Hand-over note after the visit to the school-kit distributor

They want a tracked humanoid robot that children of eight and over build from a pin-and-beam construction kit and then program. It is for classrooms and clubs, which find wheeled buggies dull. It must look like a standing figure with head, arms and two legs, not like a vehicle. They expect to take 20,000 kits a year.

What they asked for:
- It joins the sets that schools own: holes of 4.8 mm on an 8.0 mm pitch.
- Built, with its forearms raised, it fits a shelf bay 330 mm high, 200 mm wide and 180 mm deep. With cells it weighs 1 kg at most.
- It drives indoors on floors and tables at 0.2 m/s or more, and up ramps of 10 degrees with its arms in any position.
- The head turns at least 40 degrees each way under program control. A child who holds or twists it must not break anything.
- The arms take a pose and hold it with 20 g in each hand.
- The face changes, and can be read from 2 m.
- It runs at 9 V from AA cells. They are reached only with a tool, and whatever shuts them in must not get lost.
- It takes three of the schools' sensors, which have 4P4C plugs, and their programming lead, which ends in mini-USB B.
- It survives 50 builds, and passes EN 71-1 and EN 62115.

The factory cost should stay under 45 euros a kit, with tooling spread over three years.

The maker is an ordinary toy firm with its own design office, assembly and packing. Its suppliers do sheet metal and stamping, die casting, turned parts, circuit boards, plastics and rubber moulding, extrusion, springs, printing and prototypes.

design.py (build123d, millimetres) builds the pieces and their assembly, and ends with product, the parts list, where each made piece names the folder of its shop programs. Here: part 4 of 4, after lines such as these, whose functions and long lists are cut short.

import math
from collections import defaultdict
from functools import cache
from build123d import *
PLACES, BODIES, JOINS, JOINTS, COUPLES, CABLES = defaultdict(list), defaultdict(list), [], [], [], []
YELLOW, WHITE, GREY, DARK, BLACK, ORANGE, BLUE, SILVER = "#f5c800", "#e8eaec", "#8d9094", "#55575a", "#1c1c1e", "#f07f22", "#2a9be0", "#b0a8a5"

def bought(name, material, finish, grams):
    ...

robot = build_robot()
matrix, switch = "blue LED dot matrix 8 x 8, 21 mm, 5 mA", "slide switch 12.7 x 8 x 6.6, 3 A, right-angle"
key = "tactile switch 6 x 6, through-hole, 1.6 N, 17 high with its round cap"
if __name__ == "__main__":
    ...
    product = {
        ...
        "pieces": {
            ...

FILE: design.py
            "Key button": bought(key, "acetal (POM)", f"{YELLOW} plastic", 0.4),

            "Status lamp": bought("green LED 3 mm on a spacer, 2 V 5 mA", "epoxy", "#35c24a plastic", 0.3),
            "Speaker": bought("speaker 20 x 8.6 with board pins, 8 ohm 0.5 W", "steel DC01", "black plastic", 3),
            "Switch body": bought(switch, "steel DC01", "nickel", 1.2),
            "Switch lever": bought(switch, "PA6", "black plastic", 0.1),
        },
        "bodies": {"frame": [], **{name: copies for name, copies in BODIES.items() if name != "frame"}},
        "joins": JOINS,
        "joints": JOINTS,
        "couples": COUPLES,
        # A track's peak is its module's stall at 9 V, of which sagging cells give 0.7, simplified; the neck's is where its clutch slips
        "drives": robot.drives,
        "tools": robot.tools,
        "rolls": {"along": [0, -1, 0], "wheels": robot.wheels},
        # VM, 9 V, 2.5 A: six AA cells, the strap fuse in their box (holds 1.75 A), a red and a black lead with the barrel plug, a resettable fuse
        #   on the main board (holds 1.5 A), the slide switch, which cuts all drives, and a series diode against cells that lie the wrong way round.
        #   A 12 V suppressor diode takes what the motors generate when the robot is pushed.
        #   VM feeds one DRV8231 bridge for each of the left, right and neck motors, over two cores of each six-core lead. The processor reads
        #   each bridge's current, and a resettable fuse on each motor (holds 0.5 A, trips at 1 A) opens in a stall, whatever the program does.
        # +5V, 2 A: AP63205 step-down converter. Over the four-core bus it feeds the display board and three free sensor sockets;
        #   two transistors lift the bus's signals to that level.
        # +3V3, 0.6 A: AP2112K regulator. It feeds the ESP32-S3 module with its run key, select key and status lamp, the PAM8302 amplifier of
        #   the speaker, and the Hall latches of each encoder (two cores of the motor's lead, and two more for their signals).
        # The mini-USB socket carries data only; a TPD2E2U06 suppressor behind it takes static discharge off both lines.
        # There are no brakes: the program slows the tracks over 0.4 s, and the bridges then short the motors. The neck finds its zero where the clutch's hub meets the yoke and the current rises.
        "cables": CABLES,
        "order": robot.steps,
        "show": [
            {"light": True, "seconds": 0.4},
            {"move": {"roll": 160, "neck": 45, "right shoulder": 60, "right elbow": -40}, "seconds": 1.6},
            {"move": {"neck": -45, "right shoulder": 180, "left shoulder": 60, "left elbow": -60}, "seconds": 1.6},
            {"move": {"neck": 0, "right elbow": 0, "left elbow": 0, "right shoulder": 90}, "seconds": 1},
            {"move": {"roll": 0, "right shoulder": 0, "left shoulder": 0}, "seconds": 1.6},
        ],
        "spec": {"grams": 800, "volts": 9},
    }
